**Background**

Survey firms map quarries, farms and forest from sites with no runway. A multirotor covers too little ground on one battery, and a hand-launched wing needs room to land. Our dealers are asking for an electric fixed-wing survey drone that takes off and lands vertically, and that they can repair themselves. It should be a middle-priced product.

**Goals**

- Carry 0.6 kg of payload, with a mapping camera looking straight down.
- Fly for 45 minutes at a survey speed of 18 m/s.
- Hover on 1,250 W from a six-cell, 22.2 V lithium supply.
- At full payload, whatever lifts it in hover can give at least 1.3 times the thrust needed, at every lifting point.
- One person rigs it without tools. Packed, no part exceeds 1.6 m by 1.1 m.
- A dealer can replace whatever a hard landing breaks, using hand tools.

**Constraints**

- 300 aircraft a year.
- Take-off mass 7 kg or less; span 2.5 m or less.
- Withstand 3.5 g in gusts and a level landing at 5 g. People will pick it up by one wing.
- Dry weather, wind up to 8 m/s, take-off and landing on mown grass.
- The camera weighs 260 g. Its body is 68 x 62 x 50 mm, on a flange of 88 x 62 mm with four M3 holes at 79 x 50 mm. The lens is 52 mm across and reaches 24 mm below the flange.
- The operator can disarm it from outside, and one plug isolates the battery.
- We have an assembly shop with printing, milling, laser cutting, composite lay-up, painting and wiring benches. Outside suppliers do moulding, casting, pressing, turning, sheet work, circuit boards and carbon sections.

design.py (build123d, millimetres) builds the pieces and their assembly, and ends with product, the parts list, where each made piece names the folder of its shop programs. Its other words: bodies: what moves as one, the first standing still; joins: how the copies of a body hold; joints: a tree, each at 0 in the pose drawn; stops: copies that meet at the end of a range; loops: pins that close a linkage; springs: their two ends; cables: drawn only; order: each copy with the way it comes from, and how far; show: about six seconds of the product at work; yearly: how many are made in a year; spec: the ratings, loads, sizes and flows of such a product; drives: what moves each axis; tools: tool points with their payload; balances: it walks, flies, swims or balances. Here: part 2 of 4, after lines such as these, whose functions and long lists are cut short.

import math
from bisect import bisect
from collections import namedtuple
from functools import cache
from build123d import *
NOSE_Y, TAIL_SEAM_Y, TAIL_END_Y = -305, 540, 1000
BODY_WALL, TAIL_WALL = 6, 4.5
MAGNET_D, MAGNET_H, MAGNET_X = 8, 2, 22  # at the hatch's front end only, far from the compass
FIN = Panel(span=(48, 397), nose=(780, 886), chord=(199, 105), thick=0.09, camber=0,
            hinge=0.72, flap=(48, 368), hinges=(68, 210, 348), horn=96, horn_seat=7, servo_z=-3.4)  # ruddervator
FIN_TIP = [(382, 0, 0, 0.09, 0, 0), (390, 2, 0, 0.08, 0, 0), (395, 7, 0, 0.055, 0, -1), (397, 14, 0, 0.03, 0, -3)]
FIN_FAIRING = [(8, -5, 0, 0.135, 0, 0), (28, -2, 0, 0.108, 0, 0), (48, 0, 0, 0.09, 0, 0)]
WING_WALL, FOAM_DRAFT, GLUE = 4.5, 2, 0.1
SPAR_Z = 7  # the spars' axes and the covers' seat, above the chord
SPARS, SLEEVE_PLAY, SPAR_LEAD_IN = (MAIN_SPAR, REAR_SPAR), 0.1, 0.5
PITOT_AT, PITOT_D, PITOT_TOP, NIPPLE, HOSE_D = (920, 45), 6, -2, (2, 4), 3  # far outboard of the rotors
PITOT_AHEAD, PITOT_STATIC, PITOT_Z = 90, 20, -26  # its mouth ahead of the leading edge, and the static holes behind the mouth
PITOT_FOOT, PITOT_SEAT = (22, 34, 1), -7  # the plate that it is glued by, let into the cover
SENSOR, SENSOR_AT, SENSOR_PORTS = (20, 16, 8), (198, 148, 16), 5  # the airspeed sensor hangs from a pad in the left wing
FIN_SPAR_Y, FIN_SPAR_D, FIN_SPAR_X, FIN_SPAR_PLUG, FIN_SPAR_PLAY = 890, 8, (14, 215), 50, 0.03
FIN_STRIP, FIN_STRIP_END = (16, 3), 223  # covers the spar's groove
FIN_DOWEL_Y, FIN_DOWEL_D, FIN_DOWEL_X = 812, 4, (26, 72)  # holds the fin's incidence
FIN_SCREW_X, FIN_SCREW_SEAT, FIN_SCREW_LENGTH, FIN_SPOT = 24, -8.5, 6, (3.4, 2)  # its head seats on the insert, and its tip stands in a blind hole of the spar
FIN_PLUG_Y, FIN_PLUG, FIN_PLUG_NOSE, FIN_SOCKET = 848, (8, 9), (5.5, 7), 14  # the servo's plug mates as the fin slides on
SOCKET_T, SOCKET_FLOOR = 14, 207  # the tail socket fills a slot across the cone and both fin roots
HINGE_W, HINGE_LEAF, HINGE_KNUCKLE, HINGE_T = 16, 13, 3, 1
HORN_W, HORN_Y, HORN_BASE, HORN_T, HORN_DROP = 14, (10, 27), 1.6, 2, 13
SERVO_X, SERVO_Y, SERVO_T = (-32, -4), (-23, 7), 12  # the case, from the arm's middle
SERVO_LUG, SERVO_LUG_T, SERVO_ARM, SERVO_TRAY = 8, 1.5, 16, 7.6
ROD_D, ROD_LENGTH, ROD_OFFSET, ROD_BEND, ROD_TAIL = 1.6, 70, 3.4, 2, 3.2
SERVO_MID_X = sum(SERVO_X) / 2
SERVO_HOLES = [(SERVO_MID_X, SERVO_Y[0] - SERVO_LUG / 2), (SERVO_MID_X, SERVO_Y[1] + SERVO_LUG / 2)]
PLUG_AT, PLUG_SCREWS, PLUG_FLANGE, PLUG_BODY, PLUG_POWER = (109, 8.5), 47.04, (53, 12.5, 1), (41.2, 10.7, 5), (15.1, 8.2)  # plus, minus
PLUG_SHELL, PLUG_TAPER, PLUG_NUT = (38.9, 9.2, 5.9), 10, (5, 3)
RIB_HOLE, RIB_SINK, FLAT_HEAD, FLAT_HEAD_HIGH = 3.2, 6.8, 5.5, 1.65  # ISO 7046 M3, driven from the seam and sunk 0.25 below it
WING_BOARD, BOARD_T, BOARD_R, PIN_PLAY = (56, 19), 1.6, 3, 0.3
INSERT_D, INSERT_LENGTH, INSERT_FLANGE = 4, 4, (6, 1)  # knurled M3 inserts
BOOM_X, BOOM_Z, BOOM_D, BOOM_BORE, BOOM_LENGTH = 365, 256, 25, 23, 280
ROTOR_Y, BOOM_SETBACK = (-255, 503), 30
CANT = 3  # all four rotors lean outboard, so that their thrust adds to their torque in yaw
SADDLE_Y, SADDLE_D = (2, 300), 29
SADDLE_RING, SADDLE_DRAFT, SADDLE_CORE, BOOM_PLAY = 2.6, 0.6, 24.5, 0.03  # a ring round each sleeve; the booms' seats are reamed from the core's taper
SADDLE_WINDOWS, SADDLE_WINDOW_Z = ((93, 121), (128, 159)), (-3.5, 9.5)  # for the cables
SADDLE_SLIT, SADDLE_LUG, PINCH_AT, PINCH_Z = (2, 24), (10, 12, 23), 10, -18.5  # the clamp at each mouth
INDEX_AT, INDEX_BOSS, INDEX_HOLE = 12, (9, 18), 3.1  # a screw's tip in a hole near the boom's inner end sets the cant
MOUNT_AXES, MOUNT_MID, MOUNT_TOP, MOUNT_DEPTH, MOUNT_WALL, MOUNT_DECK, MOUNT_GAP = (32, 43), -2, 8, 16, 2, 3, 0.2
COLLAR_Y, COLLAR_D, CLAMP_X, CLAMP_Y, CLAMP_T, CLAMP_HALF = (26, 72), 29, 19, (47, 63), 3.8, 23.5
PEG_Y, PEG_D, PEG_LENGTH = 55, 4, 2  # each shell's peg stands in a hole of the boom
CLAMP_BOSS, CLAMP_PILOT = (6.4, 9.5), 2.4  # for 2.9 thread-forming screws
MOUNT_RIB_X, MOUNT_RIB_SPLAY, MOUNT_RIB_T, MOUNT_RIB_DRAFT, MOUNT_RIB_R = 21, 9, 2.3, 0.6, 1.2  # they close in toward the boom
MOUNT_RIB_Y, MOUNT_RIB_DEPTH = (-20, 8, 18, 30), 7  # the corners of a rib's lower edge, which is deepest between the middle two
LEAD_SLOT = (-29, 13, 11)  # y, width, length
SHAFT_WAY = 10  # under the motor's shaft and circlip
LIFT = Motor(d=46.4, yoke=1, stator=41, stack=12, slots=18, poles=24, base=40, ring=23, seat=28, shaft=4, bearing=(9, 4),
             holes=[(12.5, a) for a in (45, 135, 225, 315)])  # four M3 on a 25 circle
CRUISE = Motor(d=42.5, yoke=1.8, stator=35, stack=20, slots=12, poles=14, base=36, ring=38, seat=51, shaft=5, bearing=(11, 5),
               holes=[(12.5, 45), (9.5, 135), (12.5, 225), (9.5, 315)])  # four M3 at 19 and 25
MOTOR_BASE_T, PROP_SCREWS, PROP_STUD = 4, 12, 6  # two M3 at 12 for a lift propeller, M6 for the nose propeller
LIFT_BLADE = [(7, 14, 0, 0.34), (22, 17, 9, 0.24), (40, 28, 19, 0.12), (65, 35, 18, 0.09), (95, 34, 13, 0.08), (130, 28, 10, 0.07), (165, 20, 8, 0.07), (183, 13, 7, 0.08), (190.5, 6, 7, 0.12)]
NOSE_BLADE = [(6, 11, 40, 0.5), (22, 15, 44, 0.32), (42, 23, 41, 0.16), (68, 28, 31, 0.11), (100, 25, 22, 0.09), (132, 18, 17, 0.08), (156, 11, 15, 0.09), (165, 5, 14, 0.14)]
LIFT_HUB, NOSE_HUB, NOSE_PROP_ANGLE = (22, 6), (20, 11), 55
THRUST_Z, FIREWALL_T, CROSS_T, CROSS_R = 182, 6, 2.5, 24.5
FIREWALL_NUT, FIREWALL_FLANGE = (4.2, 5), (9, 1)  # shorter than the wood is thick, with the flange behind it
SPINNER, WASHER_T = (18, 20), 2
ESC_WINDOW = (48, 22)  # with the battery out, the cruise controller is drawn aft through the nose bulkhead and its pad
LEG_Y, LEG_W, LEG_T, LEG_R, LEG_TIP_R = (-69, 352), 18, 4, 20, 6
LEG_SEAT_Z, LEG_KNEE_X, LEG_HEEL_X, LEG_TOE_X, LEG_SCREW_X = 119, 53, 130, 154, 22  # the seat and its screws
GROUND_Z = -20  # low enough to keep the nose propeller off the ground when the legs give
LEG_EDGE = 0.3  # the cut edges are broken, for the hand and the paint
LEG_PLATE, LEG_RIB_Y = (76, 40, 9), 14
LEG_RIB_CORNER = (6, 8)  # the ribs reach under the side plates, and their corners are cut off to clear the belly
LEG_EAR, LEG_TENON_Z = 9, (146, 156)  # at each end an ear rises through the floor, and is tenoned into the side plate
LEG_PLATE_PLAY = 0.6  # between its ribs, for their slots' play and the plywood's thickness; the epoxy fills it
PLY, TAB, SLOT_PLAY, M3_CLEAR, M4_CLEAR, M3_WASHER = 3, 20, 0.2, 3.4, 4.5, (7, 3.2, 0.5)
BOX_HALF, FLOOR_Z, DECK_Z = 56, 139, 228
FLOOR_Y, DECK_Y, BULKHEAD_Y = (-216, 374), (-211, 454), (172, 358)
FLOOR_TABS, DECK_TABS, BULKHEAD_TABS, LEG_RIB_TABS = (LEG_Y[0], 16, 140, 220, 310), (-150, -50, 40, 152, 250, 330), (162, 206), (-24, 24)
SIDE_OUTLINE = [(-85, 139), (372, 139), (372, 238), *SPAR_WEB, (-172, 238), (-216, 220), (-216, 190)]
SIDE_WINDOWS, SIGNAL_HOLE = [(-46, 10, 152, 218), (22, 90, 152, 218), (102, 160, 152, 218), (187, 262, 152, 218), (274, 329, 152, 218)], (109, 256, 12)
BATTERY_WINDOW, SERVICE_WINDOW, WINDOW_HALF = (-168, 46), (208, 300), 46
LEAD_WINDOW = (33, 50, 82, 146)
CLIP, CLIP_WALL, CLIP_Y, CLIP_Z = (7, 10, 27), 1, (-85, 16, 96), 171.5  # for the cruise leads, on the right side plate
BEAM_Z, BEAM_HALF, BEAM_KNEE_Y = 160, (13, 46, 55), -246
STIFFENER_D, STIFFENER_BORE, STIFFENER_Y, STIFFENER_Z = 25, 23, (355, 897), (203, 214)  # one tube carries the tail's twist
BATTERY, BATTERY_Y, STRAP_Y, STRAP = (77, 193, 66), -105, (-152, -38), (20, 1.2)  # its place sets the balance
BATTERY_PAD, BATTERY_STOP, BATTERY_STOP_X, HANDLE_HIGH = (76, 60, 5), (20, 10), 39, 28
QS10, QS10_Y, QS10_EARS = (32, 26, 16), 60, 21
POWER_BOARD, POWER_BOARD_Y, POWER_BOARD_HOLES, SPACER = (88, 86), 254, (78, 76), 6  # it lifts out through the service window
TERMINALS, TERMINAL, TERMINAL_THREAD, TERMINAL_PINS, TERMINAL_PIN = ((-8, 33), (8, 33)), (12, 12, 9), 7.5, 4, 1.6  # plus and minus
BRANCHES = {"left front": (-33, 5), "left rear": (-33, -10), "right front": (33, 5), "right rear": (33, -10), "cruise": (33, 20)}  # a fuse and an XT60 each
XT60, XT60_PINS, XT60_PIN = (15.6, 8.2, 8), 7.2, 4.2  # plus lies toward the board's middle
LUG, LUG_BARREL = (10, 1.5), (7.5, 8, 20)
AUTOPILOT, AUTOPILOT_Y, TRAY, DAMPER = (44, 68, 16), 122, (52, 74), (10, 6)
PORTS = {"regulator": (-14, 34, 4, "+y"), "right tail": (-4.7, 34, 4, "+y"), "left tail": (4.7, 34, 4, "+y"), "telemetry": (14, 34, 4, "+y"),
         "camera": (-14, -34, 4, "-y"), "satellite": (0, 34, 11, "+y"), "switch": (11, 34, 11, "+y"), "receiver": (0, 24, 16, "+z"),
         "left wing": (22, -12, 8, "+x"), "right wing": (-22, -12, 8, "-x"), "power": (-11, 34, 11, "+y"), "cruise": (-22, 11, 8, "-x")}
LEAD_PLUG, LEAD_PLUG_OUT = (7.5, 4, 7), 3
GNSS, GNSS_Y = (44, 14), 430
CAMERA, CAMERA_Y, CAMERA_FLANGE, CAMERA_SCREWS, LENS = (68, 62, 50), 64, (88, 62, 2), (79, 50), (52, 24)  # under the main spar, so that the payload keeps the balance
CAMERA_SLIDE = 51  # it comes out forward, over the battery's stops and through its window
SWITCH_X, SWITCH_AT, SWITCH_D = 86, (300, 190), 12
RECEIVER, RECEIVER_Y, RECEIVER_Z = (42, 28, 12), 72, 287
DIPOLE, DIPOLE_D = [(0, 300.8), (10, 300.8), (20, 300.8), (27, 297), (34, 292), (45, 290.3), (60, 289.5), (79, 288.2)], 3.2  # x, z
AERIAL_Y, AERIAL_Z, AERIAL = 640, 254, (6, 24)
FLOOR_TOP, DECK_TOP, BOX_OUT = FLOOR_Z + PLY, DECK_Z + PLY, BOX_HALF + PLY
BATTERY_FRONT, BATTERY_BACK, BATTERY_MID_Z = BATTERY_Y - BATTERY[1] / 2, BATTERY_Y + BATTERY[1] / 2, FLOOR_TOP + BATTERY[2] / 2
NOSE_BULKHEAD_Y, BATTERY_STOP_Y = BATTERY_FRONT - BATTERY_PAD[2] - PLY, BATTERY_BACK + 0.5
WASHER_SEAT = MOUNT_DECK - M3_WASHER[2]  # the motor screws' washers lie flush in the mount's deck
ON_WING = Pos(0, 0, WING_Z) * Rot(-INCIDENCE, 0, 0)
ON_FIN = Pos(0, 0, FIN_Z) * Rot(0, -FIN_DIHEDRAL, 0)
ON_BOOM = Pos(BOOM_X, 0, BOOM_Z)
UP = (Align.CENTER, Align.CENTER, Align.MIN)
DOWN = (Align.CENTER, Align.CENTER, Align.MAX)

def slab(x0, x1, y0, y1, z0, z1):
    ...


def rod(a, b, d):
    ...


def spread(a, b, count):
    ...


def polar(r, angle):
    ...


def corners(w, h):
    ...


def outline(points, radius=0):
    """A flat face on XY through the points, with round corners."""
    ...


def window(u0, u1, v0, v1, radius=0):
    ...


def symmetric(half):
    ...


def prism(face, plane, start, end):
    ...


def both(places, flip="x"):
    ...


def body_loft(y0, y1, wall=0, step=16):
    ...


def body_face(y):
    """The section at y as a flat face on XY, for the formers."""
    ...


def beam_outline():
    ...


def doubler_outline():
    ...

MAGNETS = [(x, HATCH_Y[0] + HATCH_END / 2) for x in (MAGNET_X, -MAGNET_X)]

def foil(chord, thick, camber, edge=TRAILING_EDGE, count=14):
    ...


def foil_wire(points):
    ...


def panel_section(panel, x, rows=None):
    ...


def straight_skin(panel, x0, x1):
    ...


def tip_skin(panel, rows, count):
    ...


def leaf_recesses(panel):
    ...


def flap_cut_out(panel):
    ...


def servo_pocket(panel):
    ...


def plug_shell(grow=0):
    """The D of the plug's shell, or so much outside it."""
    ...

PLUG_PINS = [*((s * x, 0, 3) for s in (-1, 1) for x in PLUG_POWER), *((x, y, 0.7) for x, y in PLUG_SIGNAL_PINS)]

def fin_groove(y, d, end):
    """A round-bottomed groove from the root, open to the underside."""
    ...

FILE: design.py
@cache
def fin_outside():
    with BuildPart() as fin:
        add(straight_skin(FIN, FIN.span[0], FIN_TIP[0][0]))
        add(tip_skin(FIN, FIN_TIP, 6))
        add(flap_cut_out(FIN), mode=Mode.SUBTRACT)
        add(leaf_recesses(FIN), mode=Mode.SUBTRACT)
    return fin.part


def fin_rooms():
    half = FIN_STRIP[0] / 2 + GLUE
    return [slab(FIN.span[0] - 5, FIN_STRIP_END + GLUE, FIN_SPAR_Y - half, FIN_SPAR_Y + half, -25, -FIN_SPAR_D / 2),
            fin_groove(FIN_SPAR_Y, FIN_SPAR_D, FIN_SPAR_X[1] + 1), servo_pocket(FIN), fin_groove(FIN_PLUG_Y, FIN_PLUG[0], FIN.horn + SERVO_MID_X)]


def fin_dowel_hole():
    return Vector(FIN.span[0] - 2, FIN_DOWEL_Y, 0), Vector(FIN_DOWEL_X[1] + 2, FIN_DOWEL_Y, 0), FIN_DOWEL_D + GLUE


@cache
def make_left_fin():
    with BuildPart() as fin:
        add(fin_outside())
        for room in (*fin_rooms(), rod(*fin_dowel_hole())):
            add(room, mode=Mode.SUBTRACT)
    return fin.part


def make_right_fin():
    return mirror(make_left_fin(), Plane.YZ)


def make_fin_strip():
    with BuildPart() as strip:
        with BuildSketch():
            Rectangle(FIN_STRIP_END - FIN.span[0], FIN_STRIP[0], align=(Align.MIN, Align.CENTER))
        extrude(amount=FIN_STRIP[1])
    return strip.part


ON_FINS, ON_FIN_ROOTS = both([ON_FIN]), both([ON_FIN], "z")


def on_stiffener(y):
    """The point of the tail tube's axis at y."""
    (y0, y1), (z0, z1) = STIFFENER_Y, STIFFENER_Z
    return Vector(0, y, z0 + (z1 - z0) * (y - y0) / (y1 - y0))


def on_both_sides(start, end):
    """A line in the left fin's frame, and its mirror image."""
    ends = [(ON_FIN * Pos(*p)).position for p in (start, end)]
    return [[Vector(side * p.X, p.Y, p.Z) for p in ends] for side in (1, -1)]


@cache
def tail_cone_outside():
    fairing = Solid.make_loft([panel_section(FIN, row[0], FIN_FAIRING) for row in FIN_FAIRING])
    with BuildPart() as cone:
        add(body_loft(TAIL_SEAM_Y + PLY, TAIL_END_Y, step=12))
        add([place * fairing for place in ON_FIN_ROOTS])
    return cone.part


def tail_cone_room(gap=0):
    return body_loft(TAIL_SEAM_Y - 3, FIN_SPAR_Y + 10, TAIL_WALL + gap, 40)


def socket_slot(gap=0):
    return slab(-80, 80, FIN_SPAR_Y - SOCKET_T / 2 - gap, FIN_SPAR_Y + SOCKET_T / 2 + gap, SOCKET_FLOOR - gap, 300)


def tail_cone_holes():
    """Start, end and diameter of the holes for the aerial and for the fins' dowels and sockets."""
    root = FIN.span[0] + 2
    return [(Vector(0, AERIAL_Y, AERIAL_Z + 1), Vector(0, AERIAL_Y, AERIAL_Z - 12), AERIAL[0] + GLUE),
            *((*line, FIN_DOWEL_D + GLUE) for line in on_both_sides((root, FIN_DOWEL_Y, 0), (FIN_DOWEL_X[0] - 8, FIN_DOWEL_Y, 0))),
            *((*line, FIN_PLUG[0] + GLUE) for line in on_both_sides((root, FIN_PLUG_Y, 0), (15, FIN_PLUG_Y, 0)))]


def make_tail_cone():
    with BuildPart() as cone:
        add(tail_cone_outside())
        add(socket_slot(GLUE), mode=Mode.SUBTRACT)
        add(tail_cone_room(), mode=Mode.SUBTRACT)
        add([rod(*hole) for hole in tail_cone_holes()], mode=Mode.SUBTRACT)
    return cone.part


def fin_spar_seats():
    return on_both_sides((FIN.span[0], FIN_SPAR_Y, 0), (FIN_SPAR_X[0] - 4, FIN_SPAR_Y, 0))


def make_tail_socket():
    """A yoke on the tail tube's end, flush with the skin, whose arms seat the fin spars right out to the fins' roots."""
    x, y, seat = FIN_SCREW_X, FIN_SPAR_Y, FIN_SCREW_SEAT
    foot = tail_cone_room(GLUE) & slab(-40, 40, y - SOCKET_T / 2, y + SOCKET_T / 2, 180, SOCKET_FLOOR + 2)
    with BuildPart() as socket:
        add(tail_cone_outside())
        add(socket_slot(), mode=Mode.INTERSECT)
        add(foot)
        add(rod(on_stiffener(y - SOCKET_T), on_stiffener(y + SOCKET_T), STIFFENER_D + 0.2), mode=Mode.SUBTRACT)
        add([rod(a + (a - b).normalized(), b, FIN_SPAR_D + FIN_SPAR_PLAY) for a, b in fin_spar_seats()], mode=Mode.SUBTRACT)
        for z0, z1, d in ((-24, seat, 7), (seat, seat + INSERT_LENGTH, INSERT_D), (seat, 0, M3_CLEAR)):
            add([rod(*line, d) for line in on_both_sides((x, y, z0), (x, y, z1))], mode=Mode.SUBTRACT)
    return socket.part


# ---------------------------------------------------------------- boom saddles and motor mounts


def turned(profile):
    """A body of revolution about y from its profile (radius, y), closed on the axis."""
    return Solid.revolve(outline([(0, profile[0][1]), *profile, (0, profile[-1][1])]), 360, Axis((0, 0, 0), (0, 1, 0))).rotate(Axis.Y, 90)


def cone(a, b, d0, d1):
    a, b = Vector(a), Vector(b)
    return Solid.make_cone(d0 / 2, d1 / 2, (b - a).length, Plane(a, z_dir=b - a))


SADDLE_SPARS = [((ON_BOOM.inverse() * ON_WING * Pos(BOOM_X, s.y, SPAR_Z)).position, s.sleeve) for s in SPARS]
BOOM_ENDS = (ROTOR_Y[0] + BOOM_SETBACK + BOOM_LENGTH, ROTOR_Y[1] - BOOM_SETBACK - BOOM_LENGTH)
CANTED, INDEX_X = Rot(0, CANT, 0), -(BOOM_D + BOOM_BORE) / 4 * math.sin(math.radians(CANT))
INDEX_Y, PINCH_Y = ([y + s * by for y, s in zip(ends, (1, -1))] for ends, by in ((BOOM_ENDS, -INDEX_AT), (SADDLE_Y, PINCH_AT)))


@cache
def saddle_outside():
    """What the mould's halves form: one closed tube with a ring round each sleeve, windows for the cables and a lug at each mouth."""
    r, (y0, y1), (lug_w, lug_length, lug_deep) = SADDLE_D / 2, SADDLE_Y, SADDLE_LUG
    with BuildPart() as saddle:
        add(turned([(r - 0.6, y0), (r, y0 + 1.5), (r, y1 - 1.5), (r - 0.6, y1)]))
        for side in (1, -1):
            add([cone(at, at + Vector(side * (r + GLUE / 2), 0, 0), d + 2 * SADDLE_RING, d + 2 * SADDLE_RING - 0.4) for at, d in SADDLE_SPARS])
        with BuildSketch(Plane.YZ):
            add([window(y - lug_length / 2, y + lug_length / 2, -lug_deep, -5, 4) for y in PINCH_Y])
        extrude(amount=lug_w / 2, both=True, taper=2 * SADDLE_DRAFT)
        add([rod((0, y, 0), (0, y, -INDEX_BOSS[1]), INDEX_BOSS[0]) for y in INDEX_Y])
        with BuildSketch(Plane.YZ):
            add([window(*y, *SADDLE_WINDOW_Z, 3.5) for y in SADDLE_WINDOWS])
        extrude(amount=r + 1, both=True, taper=-2 * SADDLE_DRAFT, mode=Mode.SUBTRACT)
        for side in (1, -1):
            add([cone(at, at + Vector(side * (r + 1), 0, 0), d + GLUE, d + GLUE + 0.3) for at, d in SADDLE_SPARS], mode=Mode.SUBTRACT)
        add([rod((-r, y, PINCH_Z), (r, y, PINCH_Z), M3_CLEAR) for y in PINCH_Y], mode=Mode.SUBTRACT)
    return saddle.part


def saddle_cores():
    """What the two slides form, from each mouth to the middle: the bore with its lead-in, and the clamp's slit."""
    middle, (slit, slit_length), lean = sum(SADDLE_Y) / 2, SADDLE_SLIT, math.tan(math.radians(SADDLE_DRAFT))
    cores = []
    for y, s in zip(SADDLE_Y, (1, -1)):
        blade = outline(symmetric([(slit / 2, y), (slit / 2 - slit_length * lean, y + s * slit_length)]))
        bore = turned([(BOOM_D / 2 + 0.6, y), (SADDLE_CORE / 2, y + s), (SADDLE_CORE / 2 - abs(middle - y) * lean, middle)])
        cores.append(bore + prism(blade, Plane.XY, -SADDLE_LUG[2] - 2, 0))
    return cores


def index_pins(side=1):
    """What the third slide forms: the holes for the index screws and their inserts."""
    x, foot = side * INDEX_X, -INDEX_BOSS[1]
    return [rod((x, y, foot - 1), (x, y, foot + INSERT_LENGTH + 0.5), INSERT_D) + rod((x, y, foot), (x, y, foot / 2), M3_CLEAR) for y in INDEX_Y]


@cache
def make_left_saddle():
    """Each boom is clamped at its mouth and keyed by a screw; left and right differ only in the side to which that screw is set."""
    outside, cores, pins, seat = saddle_outside(), saddle_cores(), index_pins(), (BOOM_D + BOOM_PLAY) / 2
    with BuildPart() as saddle:
        add(outside)
        add([*cores, *pins], mode=Mode.SUBTRACT)
        for mouth, end, s in zip(SADDLE_Y, BOOM_ENDS, (1, -1)):  # the seat ends in the drill's cone
            add(turned([(seat, mouth), (seat, end), (SADDLE_CORE / 2, end), (SADDLE_CORE / 2 - 2.5, end + s * 1.5)]), mode=Mode.SUBTRACT)
    return saddle.part


def make_right_saddle():
    return mirror(make_left_saddle(), Plane.YZ)


# A mount lies round the boom's axis, with the motor over its origin and the boom toward +y. Each shell is drawn open side down.
CLAMP_HOLES = [(s * CLAMP_X, y) for y in CLAMP_Y for s in (1, -1)]


def bowl(z0, z1, wall, lean, edge):
    with BuildPart() as cup:
        for z in (z0, z1):
            with BuildSketch(Plane.XY.offset(z)):
                with Locations((0, MOUNT_MID)):
                    Ellipse(*(a - wall - z * math.tan(math.radians(lean)) for a in MOUNT_AXES))
        loft(ruled=True)
        fillet(cup.edges().group_by(Axis.Z)[-1], edge)
    return cup.part


@cache
def mount_outside(high, edge):
    r, (y0, y1) = COLLAR_D / 2, COLLAR_Y
    with BuildPart() as shell:
        with BuildSketch(Plane.XY.offset(MOUNT_GAP)):
            add(window(-CLAMP_HALF, CLAMP_HALF, y0 - 14, y1 - 3, 5))
        extrude(amount=CLAMP_T, taper=2)
        add(bowl(MOUNT_GAP, high, 0, 8, edge))
        add(turned([(r - 7, y0), (r, y0 + 3), (r, y1 - 1.5), (r - 2.5, y1)]))
        add(slab(-40, 40, -60, 80, MOUNT_GAP, 30), mode=Mode.INTERSECT)
    return shell.part


def mount_rooms(high, floor, edge):
    r, y1 = BOOM_D / 2, COLLAR_Y[1]
    bore = turned([(r - 7, BOOM_SETBACK - 2.2), (r - 0.5, BOOM_SETBACK - 0.1), (r, BOOM_SETBACK), (r, y1 - 1.6), (r + 0.9, y1 - 0.2), (r + 0.9, y1 + 2)])
    peg = cone((0, PEG_Y, r - PEG_LENGTH), (0, PEG_Y, r + 1), PEG_D - 0.1, PEG_D + 0.05)
    return [bowl(-1, high - floor, MOUNT_WALL, 8, edge), (bore - peg).solid()]


def mount_ribs():
    """A drafted section with round roots, trimmed to the shell above the rim and to the rib's edge below it."""
    edge = list(zip(MOUNT_RIB_Y, (MOUNT_GAP, -MOUNT_RIB_DEPTH, -MOUNT_RIB_DEPTH, MOUNT_GAP)))
    ceiling, reach, root = MOUNT_TOP - MOUNT_DECK, MOUNT_AXES[1], MOUNT_RIB_T / 2
    tip = root - (ceiling + MOUNT_DEPTH) * math.tan(math.radians(MOUNT_RIB_DRAFT))
    section = outline(symmetric([(tip, -MOUNT_DEPTH), (root, ceiling), (3 * root, ceiling), (3 * root, ceiling + 1)]))
    section = section.fillet_2d(MOUNT_RIB_R, [v for v in section.vertices() if math.isclose(abs(v.X), root)])
    place = Pos(MOUNT_RIB_X, 0, 0) * Rot(0, 0, MOUNT_RIB_SPLAY)
    within = bowl(MOUNT_GAP, MOUNT_TOP, MOUNT_WALL / 2, 8, 3) + place * prism(outline(edge), Plane.YZ, -MOUNT_RIB_T, MOUNT_RIB_T)
    with BuildPart() as ribs:
        add(place * prism(section, Plane.XZ, -reach, reach))
        add(within, mode=Mode.INTERSECT)
        mirror(about=Plane.YZ)
    return ribs.part


def mount_top_parts():
    y, w, length = LEAD_SLOT
    holes = [rod((*polar(*at), 0), (*polar(*at), MOUNT_TOP + 1), M3_CLEAR) for at in LIFT.holes]
    holes += [cone((*polar(*at), 0), (*polar(*at), MOUNT_TOP - WASHER_SEAT), M3_WASHER[0] + 0.8, M3_WASHER[0] + 0.6) for at in LIFT.holes]
    holes += [cone((*at, -1), (*at, CLAMP_T + 1), M3_CLEAR, M3_CLEAR - 0.15) for at in CLAMP_HOLES]
    ways = [rod((0, 0, 0), (0, 0, MOUNT_TOP + 1), SHAFT_WAY), prism(window(-w / 2, w / 2, y - length / 2, y + length / 2, 3), Plane.XY, 0, MOUNT_TOP + 1)]
    (hollow, bore), ribs = mount_rooms(MOUNT_TOP, MOUNT_DECK, 1), mount_ribs()
    return mount_outside(MOUNT_TOP, 3) + ribs, [hollow - ribs, bore, *holes, *ways]


def mount_bottom_parts():
    vents = [prism(window(x - 1.5, x + 1.5, -18, 14, 1.4), Plane.XY, 0, MOUNT_DEPTH + 1) for x in spread(-14, 14, 5)]
    pilots = [cone((*at, -1), (*at, CLAMP_BOSS[1] + 1), CLAMP_PILOT + 0.1, CLAMP_PILOT - 0.1) for at in CLAMP_HOLES]
    with BuildPart() as shell:
        add(mount_outside(MOUNT_DEPTH, 7))
        add([cone((*at, CLAMP_T), (*at, CLAMP_BOSS[1]), CLAMP_BOSS[0], CLAMP_BOSS[0] - 0.4) for at in CLAMP_HOLES])
    return shell.part, [*mount_rooms(MOUNT_DEPTH, MOUNT_WALL, 5), *vents, *pilots]


def mount_shell(outside, rooms):
    with BuildPart() as shell:
        add(outside)
        for room in rooms:
            add(room, mode=Mode.SUBTRACT)
    return shell.part


def make_mount_top():
    return mount_shell(*mount_top_parts())


def make_mount_bottom():
    return mount_shell(*mount_bottom_parts())


def make_propeller_plate():
    with BuildPart() as plate:
        with BuildSketch():
            Circle(LIFT_HUB[0] / 2)
            Circle(LIFT.shaft / 2 + 0.25, mode=Mode.SUBTRACT)
            with PolarLocations(PROP_SCREWS / 2, 2, 90):
                Circle(M3_CLEAR / 2, mode=Mode.SUBTRACT)
        extrude(amount=CROSS_T)
    return plate.part


def make_cross_mount():
    with BuildPart() as cross:
        with BuildSketch():
            Circle(CRUISE.base / 2 - 2)
            for angle in (45, 135):
                SlotCenterToCenter(2 * CROSS_R, 9, rotation=angle)
            Circle(5, mode=Mode.SUBTRACT)
            with Locations(*(polar(*at) for at in CRUISE.holes)):
                Circle(M3_CLEAR / 2, mode=Mode.SUBTRACT)
            with PolarLocations(CROSS_R, 4, 45):
                Circle(M3_CLEAR / 2, mode=Mode.SUBTRACT)
        extrude(amount=CROSS_T)
    return cross.part


# ---------------------------------------------------------------- legs


def leg_line():
    low, high = GROUND_Z + LEG_T / 2, LEG_SEAT_Z - LEG_T / 2
    return symmetric([(LEG_TOE_X, low), (LEG_HEEL_X, low), (LEG_KNEE_X, high)])


def make_leg_bow():
    with BuildPart() as bow:
        with BuildLine(Plane.XZ) as line:
            FilletPolyline(*leg_line(), radius=LEG_R + LEG_T / 2)
        with BuildSketch(Plane.YZ.offset(LEG_TOE_X)):
            with Locations((0, GROUND_Z + LEG_T / 2)):
                Rectangle(LEG_W, LEG_T)
        sweep(path=line.wire())
        fillet([e for e in bow.edges().filter_by(Axis.Z) if abs(e.center().X) > LEG_TOE_X - 1], LEG_TIP_R)
        cut_faces = [f for f in bow.faces() if abs(f.center().Y) > 1 or abs(f.center().X) > LEG_TOE_X - 1]
        rims = [e for f in cut_faces for e in f.edges()]
        chamfer([e for e in rims if rims.count(e) == 1], LEG_EDGE)
        with Locations((LEG_SCREW_X, 0, LEG_SEAT_Z), (-LEG_SCREW_X, 0, LEG_SEAT_Z)):
            Hole(M4_CLEAR / 2, LEG_T)
    return bow.part


# ---------------------------------------------------------------- plywood


def spar_holes():
    """y, z and diameter of the holes for both spars and for the wing's signal lead."""
    return [*((*tuple((ON_WING * Pos(0, s.y, SPAR_Z)).position)[1:], s.d + GLUE) for s in SPARS), SIGNAL_HOLE]


def make_side_plate():
    slot = PLY + SLOT_PLAY
    with BuildPart() as plate:
        with BuildSketch():
            add(outline(SIDE_OUTLINE, 3))
            add([window(*w, 8) for w in SIDE_WINDOWS], mode=Mode.SUBTRACT)
            with Locations(*((y, FLOOR_Z + PLY / 2) for y in FLOOR_TABS), *((y, DECK_Z + PLY / 2) for y in DECK_TABS)):
                Rectangle(TAB + SLOT_PLAY, slot, mode=Mode.SUBTRACT)
            with Locations(*((y + PLY / 2, z) for y in BULKHEAD_Y for z in BULKHEAD_TABS), (NOSE_BULKHEAD_Y + PLY / 2, BULKHEAD_TABS[1])):
                Rectangle(slot, TAB + SLOT_PLAY, mode=Mode.SUBTRACT)
            with Locations(*((y, sum(LEG_TENON_Z) / 2) for y in LEG_RIBS_Y)):
                Rectangle(slot, LEG_TENON_Z[1] - LEG_TENON_Z[0] + SLOT_PLAY, mode=Mode.SUBTRACT)
            for y, z, d in spar_holes():
                with Locations((y, z)):
                    Circle(d / 2, mode=Mode.SUBTRACT)
        extrude(amount=PLY)
    return plate.part


def make_spar_doubler():
    with BuildPart() as doubler:
        with BuildSketch():
            add(outline(doubler_outline(), 3))
            for y, z, d in spar_holes():
                with Locations((y, z)):
                    Circle(d / 2, mode=Mode.SUBTRACT)
        extrude(amount=PLY)
    return doubler.part


LEG_RIBS_Y = [y + s * LEG_RIB_Y for y in LEG_Y for s in (-1, 1)]
CAMERA_HOLES = [(x, CAMERA_Y + y) for x, y in corners(*CAMERA_SCREWS)]
POWER_HOLES = [(x, POWER_BOARD_Y + y) for x, y in corners(*POWER_BOARD_HOLES)]


def make_floor():
    with BuildPart() as floor:
        with BuildSketch():
            add(outline(symmetric([(BOX_HALF - 16, FLOOR_Y[0]), (BOX_HALF, SIDE_OUTLINE[0][0]), (BOX_HALF, FLOOR_Y[1] - 3), (BOX_HALF - 3, FLOOR_Y[1])]), 3))
            with Locations(*((0, y) for y in FLOOR_TABS)):
                Rectangle(2 * BOX_OUT, TAB)
            with Locations(*((x, y) for x in LEG_RIB_TABS for y in LEG_RIBS_Y), *((x, NOSE_BULKHEAD_Y + PLY / 2) for x in LEG_RIB_TABS)):
                Rectangle(TAB + SLOT_PLAY, PLY + SLOT_PLAY, mode=Mode.SUBTRACT)
            with Locations(*((s * BOX_HALF, y) for s in (1, -1) for y in LEG_RIBS_Y)):
                Rectangle(2 * LEG_EAR + SLOT_PLAY, PLY + SLOT_PLAY, mode=Mode.SUBTRACT)
            with Locations(*((s * BATTERY_STOP_X, BATTERY_STOP_Y + PLY / 2) for s in (1, -1))):
                Rectangle(TAB / 2 + SLOT_PLAY, PLY + SLOT_PLAY, mode=Mode.SUBTRACT)
            with Locations(*((s * (BATTERY[0] + STRAP[1]) / 2, y) for s in (1, -1) for y in STRAP_Y)):
                SlotOverall(STRAP[0] + 4, PLY, rotation=90, mode=Mode.SUBTRACT)
            lens_way = (CAMERA_Y - CAMERA_SLIDE - LENS[0] / 2 - 1, CAMERA_Y + LENS[0] / 2 + 2)
            add([window(-half, half, *y, 8) for half, y in ((16, (-131, -97)), (28, lens_way), (42, (104, 160)), (30, (184, 250)), (30, (262, 328)))], mode=Mode.SUBTRACT)
            with Locations(*CAMERA_HOLES, *POWER_HOLES):
                Circle(INSERT_D / 2, mode=Mode.SUBTRACT)
        extrude(amount=PLY)
    return floor.part


def make_deck():
    x0, x1, y0, y1 = LEAD_WINDOW
    with BuildPart() as deck:
        with BuildSketch():
            back = SIDE_OUTLINE[1][0]
            add(outline(symmetric([(BOX_HALF - 16, DECK_Y[0]), (BOX_HALF, DECK_Y[0] + 39), (BOX_HALF, back), (GNSS[0] / 2 + 6, back + 24),
                                   (GNSS[0] / 2, DECK_Y[1])]), 3))
            with Locations(*((0, y) for y in DECK_TABS)):
                Rectangle(2 * BOX_OUT, TAB)
            add([window(-WINDOW_HALF, WINDOW_HALF, *y, 5) for y in (BATTERY_WINDOW, SERVICE_WINDOW)], mode=Mode.SUBTRACT)
            add([window(x0, x1, y0, y1, 5), window(-x1, -x0, y0, y1, 5), window(-14, 14, 100, 144, 5), window(-44, 44, 326, 346, 5)], mode=Mode.SUBTRACT)
            with Locations(*MAGNETS):
                Circle((MAGNET_D + GLUE) / 2, mode=Mode.SUBTRACT)
            with Locations((QS10_EARS, QS10_Y), (-QS10_EARS, QS10_Y)):
                Circle(M3_CLEAR / 2, mode=Mode.SUBTRACT)
        extrude(amount=PLY)
    return deck.part


def bulkhead_blank():
    with BuildSketch() as blank:
        add(window(-BOX_HALF, BOX_HALF, FLOOR_TOP, DECK_Z))
        with Locations(*((0, z) for z in BULKHEAD_TABS)):
            Rectangle(2 * BOX_OUT, TAB)
    return blank.sketch


def esc_window():
    return window(-ESC_WINDOW[0] / 2, ESC_WINDOW[0] / 2, BEAM_Z + PLY, BEAM_Z + PLY + ESC_WINDOW[1], 5)


def make_nose_bulkhead():
    """It carries the floor's front end and stops the battery; cooling air and the cruise leads pass beside it."""
    half, waist = BOX_HALF - 16, 186
    with BuildPart() as bulkhead:
        with BuildSketch():
            add(outline(symmetric([(half, FLOOR_TOP), (half, waist), (BOX_HALF, waist + 6), (BOX_HALF, DECK_Z - 9), (half, DECK_Z)])))
            with Locations((0, BULKHEAD_TABS[1])):
                Rectangle(2 * BOX_OUT, TAB)
            with Locations(*((x, FLOOR_Z + PLY / 2) for x in LEG_RIB_TABS)):
                Rectangle(TAB, PLY)
            add(esc_window(), mode=Mode.SUBTRACT)
        extrude(amount=PLY)
    return bulkhead.part


def make_battery_pad():
    with BuildPart() as pad:
        with BuildSketch():
            RectangleRounded(*BATTERY_PAD[:2], 5)
            add(Pos(0, -BATTERY_MID_Z) * esc_window(), mode=Mode.SUBTRACT)
        extrude(amount=BATTERY_PAD[2])
    return pad.part


def make_battery_stop():
    with BuildPart() as stop:
        with BuildSketch():
            Rectangle(*BATTERY_STOP, align=(Align.CENTER, Align.MIN))
            fillet(vertices().group_by(Axis.Y)[-1], 3)
            Rectangle(TAB / 2, PLY, align=(Align.CENTER, Align.MAX))
        extrude(amount=PLY)
    return stop.part


def make_front_bulkhead():
    blank = bulkhead_blank()
    with BuildPart() as bulkhead:
        with BuildSketch():
            add(blank)
            add([window(25, 48, 152, 218, 6), window(-48, -25, 152, 218, 6), window(-16, 16, 152, 200, 6)], mode=Mode.SUBTRACT)
        extrude(amount=PLY)
    return bulkhead.part


def make_rear_bulkhead():
    blank = bulkhead_blank()
    with BuildPart() as bulkhead:
        with BuildSketch():
            add(blank)
            add([window(24, 46, 153, 218, 8), window(-46, -24, 153, 218, 8), window(-15, 15, 153, 178, 8)], mode=Mode.SUBTRACT)
            with Locations((0, on_stiffener(BULKHEAD_Y[1] + PLY / 2).Z)):
                Circle(STIFFENER_D / 2 + GLUE, mode=Mode.SUBTRACT)
        extrude(amount=PLY)
    return bulkhead.part


def make_tail_former():
    with BuildPart() as former:
        with BuildSketch():
            add(body_face(TAIL_SEAM_Y + PLY / 2))
            add([window(-24, 24, 170, 184, 6), window(-24, 24, 230, 243, 6), window(23, 41, 196, 222, 7), window(-41, -23, 196, 222, 7)], mode=Mode.SUBTRACT)
            with Locations((0, on_stiffener(TAIL_SEAM_Y + PLY / 2).Z)):
                Circle(STIFFENER_D / 2 + GLUE, mode=Mode.SUBTRACT)
        extrude(amount=PLY, dir=(0, 0, 1))
    return former.part


BEAM_TAB = 12

def make_firewall():
    with BuildPart() as firewall:
        with BuildSketch():
            add(body_face(NOSE_Y - 1))
            with Locations((0, THRUST_Z)):
                Circle(15.8, mode=Mode.SUBTRACT)
                with PolarLocations(CROSS_R, 4, 45):
                    Circle(FIREWALL_NUT[0] / 2, mode=Mode.SUBTRACT)
            add(window(-(BEAM_TAB + SLOT_PLAY) / 2, (BEAM_TAB + SLOT_PLAY) / 2, BEAM_Z, THRUST_Z), mode=Mode.SUBTRACT)
        extrude(amount=FIREWALL_T, dir=(0, 0, 1))
    return firewall.part


def make_nose_beam():
    with BuildPart() as beam:
        with BuildSketch():
            add(beam_outline())
            add(window(-BEAM_TAB / 2, BEAM_TAB / 2, NOSE_Y - FIREWALL_T, NOSE_Y))
            for s in (1, -1):
                add(outline([(s * 22, NOSE_BULKHEAD_Y - 8), (s * 46, NOSE_BULKHEAD_Y - 8), (s * 36, BEAM_KNEE_Y + 2), (s * 22, BEAM_KNEE_Y + 2)], 4), mode=Mode.SUBTRACT)
        extrude(amount=PLY)
    return beam.part


def make_leg_plate():
    with BuildPart() as plate:
        with BuildSketch():
            RectangleRounded(*LEG_PLATE[:2], 3)
            with Locations((LEG_SCREW_X, 0), (-LEG_SCREW_X, 0)):
                Circle(2.75, mode=Mode.SUBTRACT)
            RectangleRounded(22, 20, 5, mode=Mode.SUBTRACT)
            with Locations(*corners(*LEG_PLATE[:2])):  # notches for the ribs' tenons
                Rectangle(2 * TAB + LEG_PLATE_PLAY, LEG_PLATE[1] - 2 * LEG_RIB_Y + PLY + LEG_PLATE_PLAY, mode=Mode.SUBTRACT)
        extrude(amount=LEG_PLATE[2])
    return plate.part


def make_leg_rib():
    """Its tenons go up through the floor, out through the side plates and down into the leg plate's corners."""
    foot, (back, rise), (low, high) = LEG_SEAT_Z + LEG_PLATE[2], LEG_RIB_CORNER, LEG_TENON_Z
    ear = [(BOX_HALF, FLOOR_Z), (BOX_HALF, low), (BOX_OUT, low), (BOX_OUT, high), (BOX_HALF - LEG_EAR, high), (BOX_HALF - LEG_EAR, FLOOR_Z)]
    with BuildPart() as rib:
        with BuildSketch():
            add(outline(symmetric([(BOX_OUT - back, foot), (BOX_OUT, foot + rise), (BOX_OUT, FLOOR_Z), *ear])))
            with Locations(*((x, FLOOR_Z + PLY / 2) for x in LEG_RIB_TABS)):
                Rectangle(TAB, PLY)
            with Locations(*((s * (LEG_PLATE[0] - TAB) / 2, foot) for s in (1, -1))):
                Rectangle(TAB, LEG_PLATE[2], align=(Align.CENTER, Align.MAX))
        extrude(amount=PLY)
    return rib.part


def make_autopilot_tray():
    with BuildPart() as tray:
        with BuildSketch():
            RectangleRounded(*TRAY, 6)
            RectangleRounded(TRAY[0] - 26, TRAY[1] - 28, 5, mode=Mode.SUBTRACT)
        extrude(amount=PLY)
    return tray.part


TERMINAL_GRID = [(i * TERMINAL_PINS, j * TERMINAL_PINS) for i in (0, -1, 1) for j in (0, -1, 1)]
XT60_POLES = [(-XT60_PINS / 2, 0), (XT60_PINS / 2, 0)]  # plus and minus
ON_BRANCHES = {name: Pos(*at) * Rot(0, 0, 0 if at[0] > 0 else 180) for name, at in BRANCHES.items()}


def make_power_board():
    with BuildPart() as board:
        with BuildSketch():
            RectangleRounded(*POWER_BOARD, BOARD_R)
            for places, pins, d in ((TERMINALS, TERMINAL_GRID, TERMINAL_PIN), (BRANCHES.values(), XT60_POLES, XT60_PIN)):
                with Locations(*places), Locations(*pins):
                    Circle((d + PIN_PLAY) / 2, mode=Mode.SUBTRACT)
            with Locations(*corners(*POWER_BOARD_HOLES)):
                Circle(1.6, mode=Mode.SUBTRACT)
        extrude(amount=BOARD_T)
    return board.part


# ---------------------------------------------------------------- bought: tubes, motors, propellers, servos


def tube(d, bore, length):
    with BuildPart() as piece:
        Cylinder(d / 2, length, align=UP)
        Cylinder(bore / 2, length, align=UP, mode=Mode.SUBTRACT)
    return piece.part


def wing_spar(s):
    plain = tube(s.d, s.bore, 2 * s.reach)
    with BuildPart() as spar:
        add(plain)
        chamfer(spar.edges().filter_by(GeomType.CIRCLE).group_by(SortBy.RADIUS)[-1], SPAR_LEAD_IN)
    return spar.part


def make_fin_dowel():
    with BuildPart() as dowel:
        add(rod(*((x, FIN_DOWEL_Y, 0) for x in FIN_DOWEL_X), FIN_DOWEL_D))
        chamfer(dowel.edges().filter_by(GeomType.CIRCLE), SPAR_LEAD_IN)
    return dowel.part


def make_fin_spar():
    (x0, x1), (spot, deep) = FIN_SPAR_X, FIN_SPOT
    with BuildPart() as spar:
        add(rod((x0, 0, 0), (x1, 0, 0), FIN_SPAR_D))
        chamfer(spar.edges().filter_by(GeomType.CIRCLE).sort_by(Axis.X)[0], SPAR_LEAD_IN)
        add(rod((x0 + FIN_SPAR_PLUG, 0, 0), (x1, 0, 0), FIN_SPAR_D - 2), mode=Mode.SUBTRACT)
        with Locations((FIN_SCREW_X, 0, deep - FIN_SPAR_D / 2)):
            Cylinder(spot / 2, FIN_SPAR_D, align=DOWN, mode=Mode.SUBTRACT)
    return spar.part


def make_boom_tube():
    """z runs from its inner end to the motor, and y is up."""
    plain, pegs = tube(BOOM_D, BOOM_BORE, BOOM_LENGTH), BOOM_LENGTH + BOOM_SETBACK - PEG_Y
    with BuildPart() as boom:
        add(plain)
        add([rod((0, 0, INDEX_AT), (0, -BOOM_D, INDEX_AT), INDEX_HOLE), rod((0, -BOOM_D, pegs), (0, BOOM_D, pegs), PEG_D + 0.1)], mode=Mode.SUBTRACT)
    return boom.part


def bearing_heights(m):
    return 1, m.ring - 1 - m.bearing[1]


def motor_base(m):
    with BuildPart() as base:
        with BuildSketch():
            Circle(m.base / 2)
            with PolarLocations(m.base / 2, 3, 0, 270):
                Circle(m.base * 0.15, mode=Mode.SUBTRACT)
            with Locations(*(polar(*at) for at in m.holes)):
                Circle(1.5, mode=Mode.SUBTRACT)
        extrude(amount=MOTOR_BASE_T)
        Cylinder(m.bearing[0] / 2 + 2, m.ring - 1, align=UP)
        Cylinder(m.bearing[0] / 2 - 1, m.ring, align=UP, mode=Mode.SUBTRACT)
        with Locations((0, 0, 0), (0, 0, bearing_heights(m)[1])):
            Cylinder(m.bearing[0] / 2, m.bearing[1] + 1, align=UP, mode=Mode.SUBTRACT)
    return base.part


def motor_stator(m):
    r, hub = m.stator / 2, m.bearing[0] / 2 + 2
    coil = (r - 1.2 - 0.58 * r, 2 * math.pi * 0.58 * r / m.slots - 0.4, m.stack + 4)
    with BuildPart() as stator:
        with Locations((0, 0, (MOTOR_BASE_T + m.ring) / 2)):
            Cylinder(0.58 * r + 0.2, m.stack)
            with PolarLocations(0.58 * r + coil[0] / 2, m.slots):
                Box(*coil)
            with PolarLocations(r - 0.8, m.slots):
                Box(1.2, 2 * math.pi * r / m.slots - 2, m.stack)
            Cylinder(hub, 3 * m.stack, mode=Mode.SUBTRACT)
    return stator.part


def motor_bell(m):
    inner, yoke = m.stator / 2 + 0.3, m.d / 2 - m.yoke
    with BuildPart() as bell:
        with BuildSketch(Plane.XY.offset(MOTOR_BASE_T + 0.5)):
            Circle(m.d / 2)
            Circle(yoke, mode=Mode.SUBTRACT)
        extrude(amount=m.ring - MOTOR_BASE_T - 0.5)
        with Locations((0, 0, (MOTOR_BASE_T + m.ring) / 2)):
            with PolarLocations((inner + yoke + 0.2) / 2, m.poles):
                Box(yoke + 0.2 - inner, 1.5 * math.pi * inner / m.poles, m.stack)
    return bell.part


def motor_cap(m, high, stud, stud_length):
    """The bell's lid with the shaft, its circlip and the propeller's seat."""
    r, s = m.d / 2, m.shaft / 2
    with BuildPart() as cap:
        with BuildSketch(Plane.XZ):
            top = m.seat + stud_length
            add(outline([(0, 0.2), (s + 1, 0.2), (s + 1, 0.9), (s - 0.02, 0.9), (s - 0.02, m.ring), (r, m.ring), (r, m.ring + 1.5), (r - high + 1.5, m.ring + high),
                         (9, m.ring + high), (9, m.seat), (stud / 2, m.seat), (stud / 2, top - 0.5), (stud / 2 - 0.5, top), (0, top)]))
        revolve(axis=Axis.Z)
        with BuildSketch(Plane.XY.offset(m.ring)):
            with PolarLocations((r - high + 10.5) / 2, 6):
                RectangleRounded(r - high - 10, 8, 1.5)
        extrude(amount=high + 1, mode=Mode.SUBTRACT)
    return cap.part


def motor_bearing(m):
    return tube(m.bearing[0], m.shaft, m.bearing[1])


def make_lift_motor_cap():
    plain = motor_cap(LIFT, 3.5, LIFT.shaft, 5)
    with BuildPart() as cap:
        add(plain)
        with Locations((0, 0, LIFT.seat)):
            with PolarLocations(PROP_SCREWS / 2, 2, 90):
                Hole(1.5, 4.5)
    return cap.part


def make_cruise_motor_cap():
    return motor_cap(CRUISE, 5, PROP_STUD, NOSE_HUB[1] + WASHER_T + 9)


def propeller(rows, hub, bore, screws=0):
    """Two blades along x that lift toward +z when they turn counter-clockwise."""
    sections = []
    for r, chord, angle, thick in rows:
        place = Pos(r, 0, hub[1] / 2) * Rot(angle, 0, 0)
        sections.append(place * foil_wire([Vector(0, 0.4 * chord - u, v) for u, v in foil(chord, thick, 0.03, 0.5, 5)]))
    blade = Solid.make_loft(sections)
    with BuildPart() as prop:
        Cylinder(hub[0] / 2, hub[1], align=UP)
        with PolarLocations(0, 2):
            add(blade)
        Cylinder(bore / 2, 3 * hub[1], mode=Mode.SUBTRACT)
        if screws:
            with PolarLocations(screws / 2, 2, 90):
                Cylinder(1.6, 3 * hub[1], mode=Mode.SUBTRACT)
    return prop.part


@cache
def make_lift_propeller_ccw():
    return propeller(LIFT_BLADE, LIFT_HUB, LIFT.shaft + 0.1, PROP_SCREWS)


def make_lift_propeller_cw():
    return mirror(make_lift_propeller_ccw(), Plane.XZ)


def make_nose_propeller():
    return propeller(NOSE_BLADE, NOSE_HUB, PROP_STUD + 0.1)


def make_spinner_nut():
    d, length = SPINNER
    with BuildPart() as nut:
        with BuildSketch(Plane.XZ):
            with BuildLine():
                Polyline((0, length), (0, 11), (PROP_STUD / 2, 11), (PROP_STUD / 2, 0), (d / 2, 0), (d / 2, 2))
                TangentArc((d / 2, 2), (2, length), tangent=(0, 1))
                Line((2, length), (0, length))
            make_face()
        revolve(axis=Axis.Z)
        with Locations(Location((0, 0, 14), (90, 0, 0))):
            Cylinder(1.5, d, mode=Mode.SUBTRACT)  # for a tommy bar
    return nut.part


def make_servo_case():
    with BuildPart() as case:
        add(slab(*SERVO_X, *SERVO_Y, -SERVO_T / 2, SERVO_T / 2))
        fillet(case.edges().filter_by(Axis.X), 1)
        with BuildSketch(Plane.XY.offset(-SERVO_LUG_T / 2)):
            add(window(SERVO_MID_X - 5, SERVO_MID_X + 5, SERVO_Y[0] - SERVO_LUG + 0.5, SERVO_Y[1] + SERVO_LUG - 0.5, 3))
            with Locations(*SERVO_HOLES):
                Circle(1.2, mode=Mode.SUBTRACT)
        extrude(amount=SERVO_LUG_T)
        add(rod((SERVO_X[1], 0, 0), (SERVO_X[1] + 1, 0, 0), 10))
        add(rod((SERVO_X[1] - 4, 0, 0), (0, 0, 0), 5.05), mode=Mode.SUBTRACT)
    return case.part


def make_servo_arm():
    with BuildPart() as arm:
        with BuildSketch(Plane.YZ):
            Circle(4)
            add(outline(symmetric([(3.5, 0), (2.3, -SERVO_ARM)])))
            with Locations((0, -SERVO_ARM)):
                Circle(2.3)
            with Locations((0, -SERVO_ARM), (0, 4 - SERVO_ARM), (0, 8 - SERVO_ARM)):
                Circle(ROD_D / 2 + 0.05, mode=Mode.SUBTRACT)
        extrude(amount=HORN_T / 2, both=True)
        add([rod((SERVO_X[1] + 1.1, 0, 0), (0, 0, 0), 8), rod((SERVO_X[1] - 3.9, 0, 0), (0, 0, 0), 5), rod((0, 0, 0), (2.2, 0, 0), 4)])
    return arm.part


def hinge_half(way):
    """The fixed leaf (-1) has the outer knuckles and the pin, the moving leaf (1) the middle knuckle."""
    r, middle = HINGE_KNUCKLE / 2, HINGE_W / 4
    spans = [(0.05 - middle, middle - 0.05)] if way > 0 else [(-HINGE_W / 2, -middle), (middle, HINGE_W / 2)]
    with BuildPart() as leaf:
        with BuildSketch(Plane.XY.offset(-r)):
            add(window(-HINGE_W / 2, HINGE_W / 2, *sorted((way * (r + 0.3), way * HINGE_LEAF)), 1))
            add([window(x0, x1, *sorted((way * 0.6, way * (r + 2)))) for x0, x1 in spans])
            with Locations((-middle, way * HINGE_LEAF * 0.6), (middle, way * HINGE_LEAF * 0.6)):
                Circle(1.2, mode=Mode.SUBTRACT)
        extrude(amount=HINGE_T)
        add([rod((x0, 0, 0), (x1, 0, 0), 2 * r - 0.1) for x0, x1 in spans])
        add(rod((-middle, 0, 0), (middle, 0, 0), 1.05 if way > 0 else 1), mode=Mode.SUBTRACT if way > 0 else Mode.ADD)
    return leaf.part


# ---------------------------------------------------------------- bought: electrics


def casing(size, radius=2):
    with BuildPart() as case:
        Box(*size, align=UP)
        fillet(case.edges().filter_by(Axis.Z), radius)
        chamfer(case.edges().group_by(Axis.Z)[-1], min(0.8, radius / 2))
    return case.part


def finned(size, fins):
    plain = casing(size)
    with BuildPart() as case:
        add(plain)
        with Locations((0, 0, size[2])):
            with GridLocations(size[0] / (fins + 1), 1, fins, 1):
                Box(size[0] / (fins + 1) / 2, size[1] - 8, size[2] / 2.5, mode=Mode.SUBTRACT)
    return case.part


BATTERY_HOOD, BATTERY_HOOD_Y = (30, 14, 15), 26


def make_battery():
    with BuildPart() as pack:
        Box(*BATTERY, align=UP)
        fillet(pack.edges().filter_by(Axis.Y), 4)
        with Locations((0, BATTERY_HOOD_Y, BATTERY[2])):
            Box(*BATTERY_HOOD, align=UP)  # where the leads come out
    return pack.part


def make_strap():
    w, t = STRAP
    with BuildPart() as strap:
        with BuildSketch(Plane.XZ):
            add(window(-BATTERY[0] / 2 - t, BATTERY[0] / 2 + t, -PLY - t, BATTERY[2] + t))
            fillet(vertices().group_by(Axis.Y)[-1], 4 + t)
            with BuildSketch(mode=Mode.SUBTRACT):
                add(window(-BATTERY[0] / 2, BATTERY[0] / 2, -PLY, BATTERY[2]))
                fillet(vertices().group_by(Axis.Y)[-1], 4)
        extrude(amount=w / 2, both=True)
    return strap.part


def make_battery_handle():
    """A loop of webbing over the pack's middle, bonded down both flanks."""
    (w, t), half, top = STRAP, BATTERY[0] / 2, BATTERY[2] + HANDLE_HIGH
    with BuildPart() as handle:
        with BuildSketch(Plane.XZ):
            add(window(-half - t, half + t, 8, top + t))
            fillet(vertices().group_by(Axis.Y)[-1], HANDLE_HIGH - 4 + t)
            with BuildSketch(mode=Mode.SUBTRACT):
                add(window(-half, half, 0, top))
                fillet(vertices().group_by(Axis.Y)[-1], HANDLE_HIGH - 4)
        extrude(amount=w / 2, both=True)
    return handle.part


def keyed(size, shrink):
    """A plug's outline, with two cut corners, so that it goes in one way round."""
    w, h = size[0] / 2 - shrink, size[1] / 2 - shrink
    return outline([(-w, -h), (w - h / 2, -h), (w, -h / 2), (w, h / 2), (w - h / 2, h), (-w, h)])


def make_battery_socket():
    with BuildPart() as socket:
        Box(*QS10, align=DOWN)
        with BuildSketch():
            SlotCenterToCenter(2 * QS10_EARS, 9)
            with Locations((QS10_EARS, 0), (-QS10_EARS, 0)):
                Circle(M3_CLEAR / 2, mode=Mode.SUBTRACT)
        extrude(amount=-PLY)
        add(qs10_nose(), mode=Mode.SUBTRACT)
    return socket.part


def qs10_nose(tight=0):
    return Pos(0, 0, -QS10[2] / 2) * prism(keyed(QS10[::2], 1.2 - tight), Plane.XZ, QS10[1] / 2 - 12, QS10[1] / 2)


def make_battery_plug():
    w, length, h = QS10
    with BuildPart() as plug:
        add(slab(-w / 2, w / 2, -1.5 * length, -length / 2, -h, 0))
        fillet(plug.edges().filter_by(Axis.Y), 2)
        add(qs10_nose(0.03))
    return plug.part


def make_branch_socket():
    with BuildPart() as socket:
        add([prism(keyed(XT60, 0), Plane.XY, 0, XT60[2]), prism(keyed(XT60, 0.9), Plane.XY, XT60[2], 2 * XT60[2] - 0.5)])
        with Locations(*XT60_POLES):
            Cylinder(XT60_PIN / 2, BOARD_T + 1.5, align=DOWN)
    return socket.part


def make_branch_plug():
    with BuildPart() as plug:
        add(prism(keyed(XT60, 0), Plane.XY, XT60[2], 3 * XT60[2]))
        add(prism(keyed(XT60, 0.92), Plane.XY, XT60[2], 2 * XT60[2]), mode=Mode.SUBTRACT)
    return plug.part


def make_terminal():
    with BuildPart() as terminal:
        Box(*TERMINAL, align=UP)
        with Locations((0, 0, TERMINAL[2])):
            Hole(2.5, TERMINAL_THREAD)
        with Locations(*TERMINAL_GRID):
            Cylinder(TERMINAL_PIN / 2, BOARD_T + 1.5, align=DOWN)
    return terminal.part


def make_lug():
    (w, t), (d, start, end) = LUG, LUG_BARREL
    with BuildPart() as lug:
        with BuildSketch():
            Circle(w / 2)
            add(window(-w / 2, w / 2, 0, start + 2))
            Circle(2.65, mode=Mode.SUBTRACT)
        extrude(amount=t)
        add(rod((0, start, d / 2 + 0.2), (0, end, d / 2 + 0.2), d))
    return lug.part


def fin_connector(plug):
    """z runs from the fin's root face into the fin; the nose has a flat, which keys it."""
    (d, length), (nose, reach) = FIN_PLUG, FIN_PLUG_NOSE
    play = 0 if plug else 0.1
    with BuildPart() as connector:
        Cylinder(d / 2, length if plug else FIN_SOCKET, align=UP if plug else DOWN)
        with BuildSketch():
            Circle(nose / 2 + play)
            with Locations((0, nose * 0.9 + play)):
                Rectangle(nose, nose, mode=Mode.SUBTRACT)
        extrude(amount=-reach - 5 * play, mode=Mode.ADD if plug else Mode.SUBTRACT)
    return connector.part


def root_connector(plug):
    """z runs from the rib's inner face into its own wing or body; the shells meet inside the ribs."""
    w, h, deep = PLUG_BODY
    with BuildPart() as connector:
        with BuildSketch():
            RectangleRounded(*PLUG_FLANGE[:2], 1)
        extrude(amount=PLUG_FLANGE[2])
        with BuildSketch(Plane.XY.offset(PLUG_FLANGE[2])):
            RectangleRounded(w, h, 2)
        extrude(amount=deep)
        with Locations((PLUG_SCREWS / 2, 0), (-PLUG_SCREWS / 2, 0)):
            Cylinder(PLUG_NUT[0] / 2, PLUG_FLANGE[2] + PLUG_NUT[1], align=UP)
            Cylinder(1.5, 4 * deep, mode=Mode.SUBTRACT)
        with BuildSketch():
            add(plug_shell(0 if plug else -0.65))
            if plug:
                add(plug_shell(-0.45), mode=Mode.SUBTRACT)
        extrude(amount=-PLUG_SHELL[2])
        for x, y, d in PLUG_PINS:
            add(rod((x, y, deep), (x, y, PLUG_FLANGE[2] + deep + BOARD_T + 1), d))
    return connector.part


def on_port(name):
    """The mouth of one of the autopilot's sockets; z points out of it."""
    *point, face = PORTS[name]
    out, along = {"+x": ((1, 0, 0), (0, 1, 0)), "-x": ((-1, 0, 0), (0, -1, 0)), "+y": ((0, 1, 0), (-1, 0, 0)),
                  "-y": ((0, -1, 0), (1, 0, 0)), "+z": ((0, 0, 1), (1, 0, 0))}[face]
    return Plane(tuple(point), x_dir=along, z_dir=out).location


def make_lead_plug(tight=0.02):
    w, h, length = LEAD_PLUG
    with BuildPart() as plug:
        with BuildSketch(Plane.XY.offset(LEAD_PLUG_OUT)):
            Rectangle(w + 2 * tight, h + 2 * tight)
            with Locations((0, h / 2)):
                Rectangle(w / 3, h / 3)  # its key
        extrude(amount=-length)
    return plug.part


def make_autopilot():
    plain, socket = casing(AUTOPILOT, 3), make_lead_plug(0)
    with BuildPart() as case:
        add(plain)
        add([on_port(name) * socket for name in PORTS], mode=Mode.SUBTRACT)
        with Locations((0, -8, AUTOPILOT[2])):
            with GridLocations(22, 9, 2, 4):
                Box(12, 4.5, 6, mode=Mode.SUBTRACT)  # spare sockets
    return case.part


def make_gnss():
    with BuildPart() as puck:
        Cylinder(GNSS[0] / 2, GNSS[1], align=UP)
        fillet(puck.edges().group_by(Axis.Z)[-1], 6)
    return puck.part


def make_camera():
    with BuildPart() as camera:
        Box(*CAMERA, align=UP)
        fillet(camera.edges().filter_by(Axis.Z), 4)
        with BuildSketch():
            RectangleRounded(*CAMERA_FLANGE[:2], 4)
            with Locations(*corners(*CAMERA_SCREWS)):
                Circle(M3_CLEAR / 2, mode=Mode.SUBTRACT)
        extrude(amount=CAMERA_FLANGE[2])
        Cylinder(LENS[0] / 2, LENS[1], align=DOWN)
        with Locations((0, 0, -LENS[1])):
            Cone(LENS[0] / 2 - 4, LENS[0] / 4, 5, align=UP, mode=Mode.SUBTRACT)
    return camera.part


def make_dipole():
    points = [Vector(x, 0, z) for x, z in symmetric(DIPOLE[:0:-1])]
    points.insert(len(DIPOLE) - 1, Vector(0, 0, DIPOLE[0][1]))
    path = Edge.make_spline(points)
    with BuildPart() as dipole:
        with BuildSketch(Plane(path @ 0, z_dir=path % 0)):
            Circle(DIPOLE_D / 2)
        sweep(path=path)
        add(slab(-17, 17, -6, 6, RECEIVER_Z + RECEIVER[2], DIPOLE[0][1] + 0.8))
    return dipole.part


def make_aerial():
    d, length = AERIAL
    with BuildPart() as aerial:
        with Locations((0, 0, -9)):
            Cylinder(d / 2, length + 9, align=UP)
        fillet(aerial.edges().group_by(Axis.Z)[-1], d / 2 - 0.5)
        Cylinder(d, 2, align=UP)
    return aerial.part


def make_arming_switch():
    with BuildPart() as switch:
        Cylinder(SWITCH_D / 2, 18, align=DOWN)
        Cylinder(SWITCH_D / 2 + 1, 1.5, align=UP)
        Cylinder(SWITCH_D / 2 - 2, 3, align=UP)
    return switch.part


PITOT_NIPPLES = [(0, s * (HOSE_D / 2 + 0.1)) for s in (-1, 1)]  # total and static pressure
SENSOR_NIPPLES = [(SENSOR[0] / 2, s * SENSOR_PORTS / 2, SENSOR[2] / 2) for s in (1, -1)]


def make_pitot():
    mouth, z = -PITOT_AT[1] - PITOT_AHEAD, PITOT_Z
    static = mouth + PITOT_STATIC
    with BuildPart() as probe:
        with BuildLine(Plane.YZ) as path:
            FilletPolyline((0, -6), (0, z), (mouth, z), radius=8)
        with BuildSketch(Plane.XY.offset(-6)):
            Circle(2)
        sweep(path=path.wire())
        add(rod((0, 0, -10), (0, 0, PITOT_TOP), PITOT_D))
        with BuildSketch(Plane.XY.offset(PITOT_SEAT)):
            RectangleRounded(*PITOT_FOOT[:2], 6)
        extrude(amount=-PITOT_FOOT[2])
        add([rod((*at, PITOT_TOP), (*at, PITOT_TOP + NIPPLE[1]), NIPPLE[0]) for at in PITOT_NIPPLES])
        add([rod((0, mouth - 1, z), (0, static - 5, z), 1.5), rod((-3, static, z), (3, static, z), 0.6)], mode=Mode.SUBTRACT)
    return probe.part


def make_airspeed_sensor():
    plain = casing(SENSOR)
    with BuildPart() as sensor:
        add(plain)
        add([rod(at, Vector(at) + Vector(NIPPLE[1], 0, 0), NIPPLE[0]) for at in SENSOR_NIPPLES])
    return sensor.part


def make_cable_clip():
    (deep, wide, high), t = CLIP, CLIP_WALL
    with BuildPart() as clip:
        with BuildSketch(Plane.XZ):
            add(window(0, deep, -high / 2, high / 2))
            add([window(t, deep - t, t - high / 2, high / 2 - t, 1), window(t, t + 1.5, 0, high)], mode=Mode.SUBTRACT)
        extrude(amount=wide / 2, both=True)
    return clip.part


# ---------------------------------------------------------------- bought: fasteners


def machine_screw(d, length, head, high, key, button=False):
    with BuildPart() as screw:
        if button:
            Cone(head / 2, 0.28 * head, high, align=UP)
        else:
            Cylinder(head / 2, high, align=UP)
        Cylinder(d / 2, length, align=DOWN)
        chamfer(screw.edges().group_by(Axis.Z)[0], 0.12 * d)
        with BuildSketch(Plane.XY.offset(high)):
            RegularPolygon(key / 2, 6, major_radius=False)
        extrude(amount=-0.55 * high, mode=Mode.SUBTRACT)
    return screw.part


def cap_screw(length):
    return machine_screw(3, length, 5.5, 3, 2.5)  # ISO 4762 M3


def button_screw(d, length):
    return machine_screw(d, length, 1.9 * d, 0.55 * d, (d + 1) / 2, button=True)  # ISO 7380


def flat_screw(length):
    with BuildPart() as screw:  # ISO 7046 M3
        with BuildSketch(Plane.XZ):
            add(outline([(0, -length), (1.2, -length), (1.5, 0.3 - length), (1.5, -FLAT_HEAD_HIGH), (FLAT_HEAD / 2, FLAT_HEAD / 2 - 1.5 - FLAT_HEAD_HIGH),
                         (FLAT_HEAD / 2, 0), (0, 0)]))
        revolve(axis=Axis.Z)
        with PolarLocations(0, 2, 0, 180):
            Box(2.8, 0.7, 2, mode=Mode.SUBTRACT)
    return screw.part
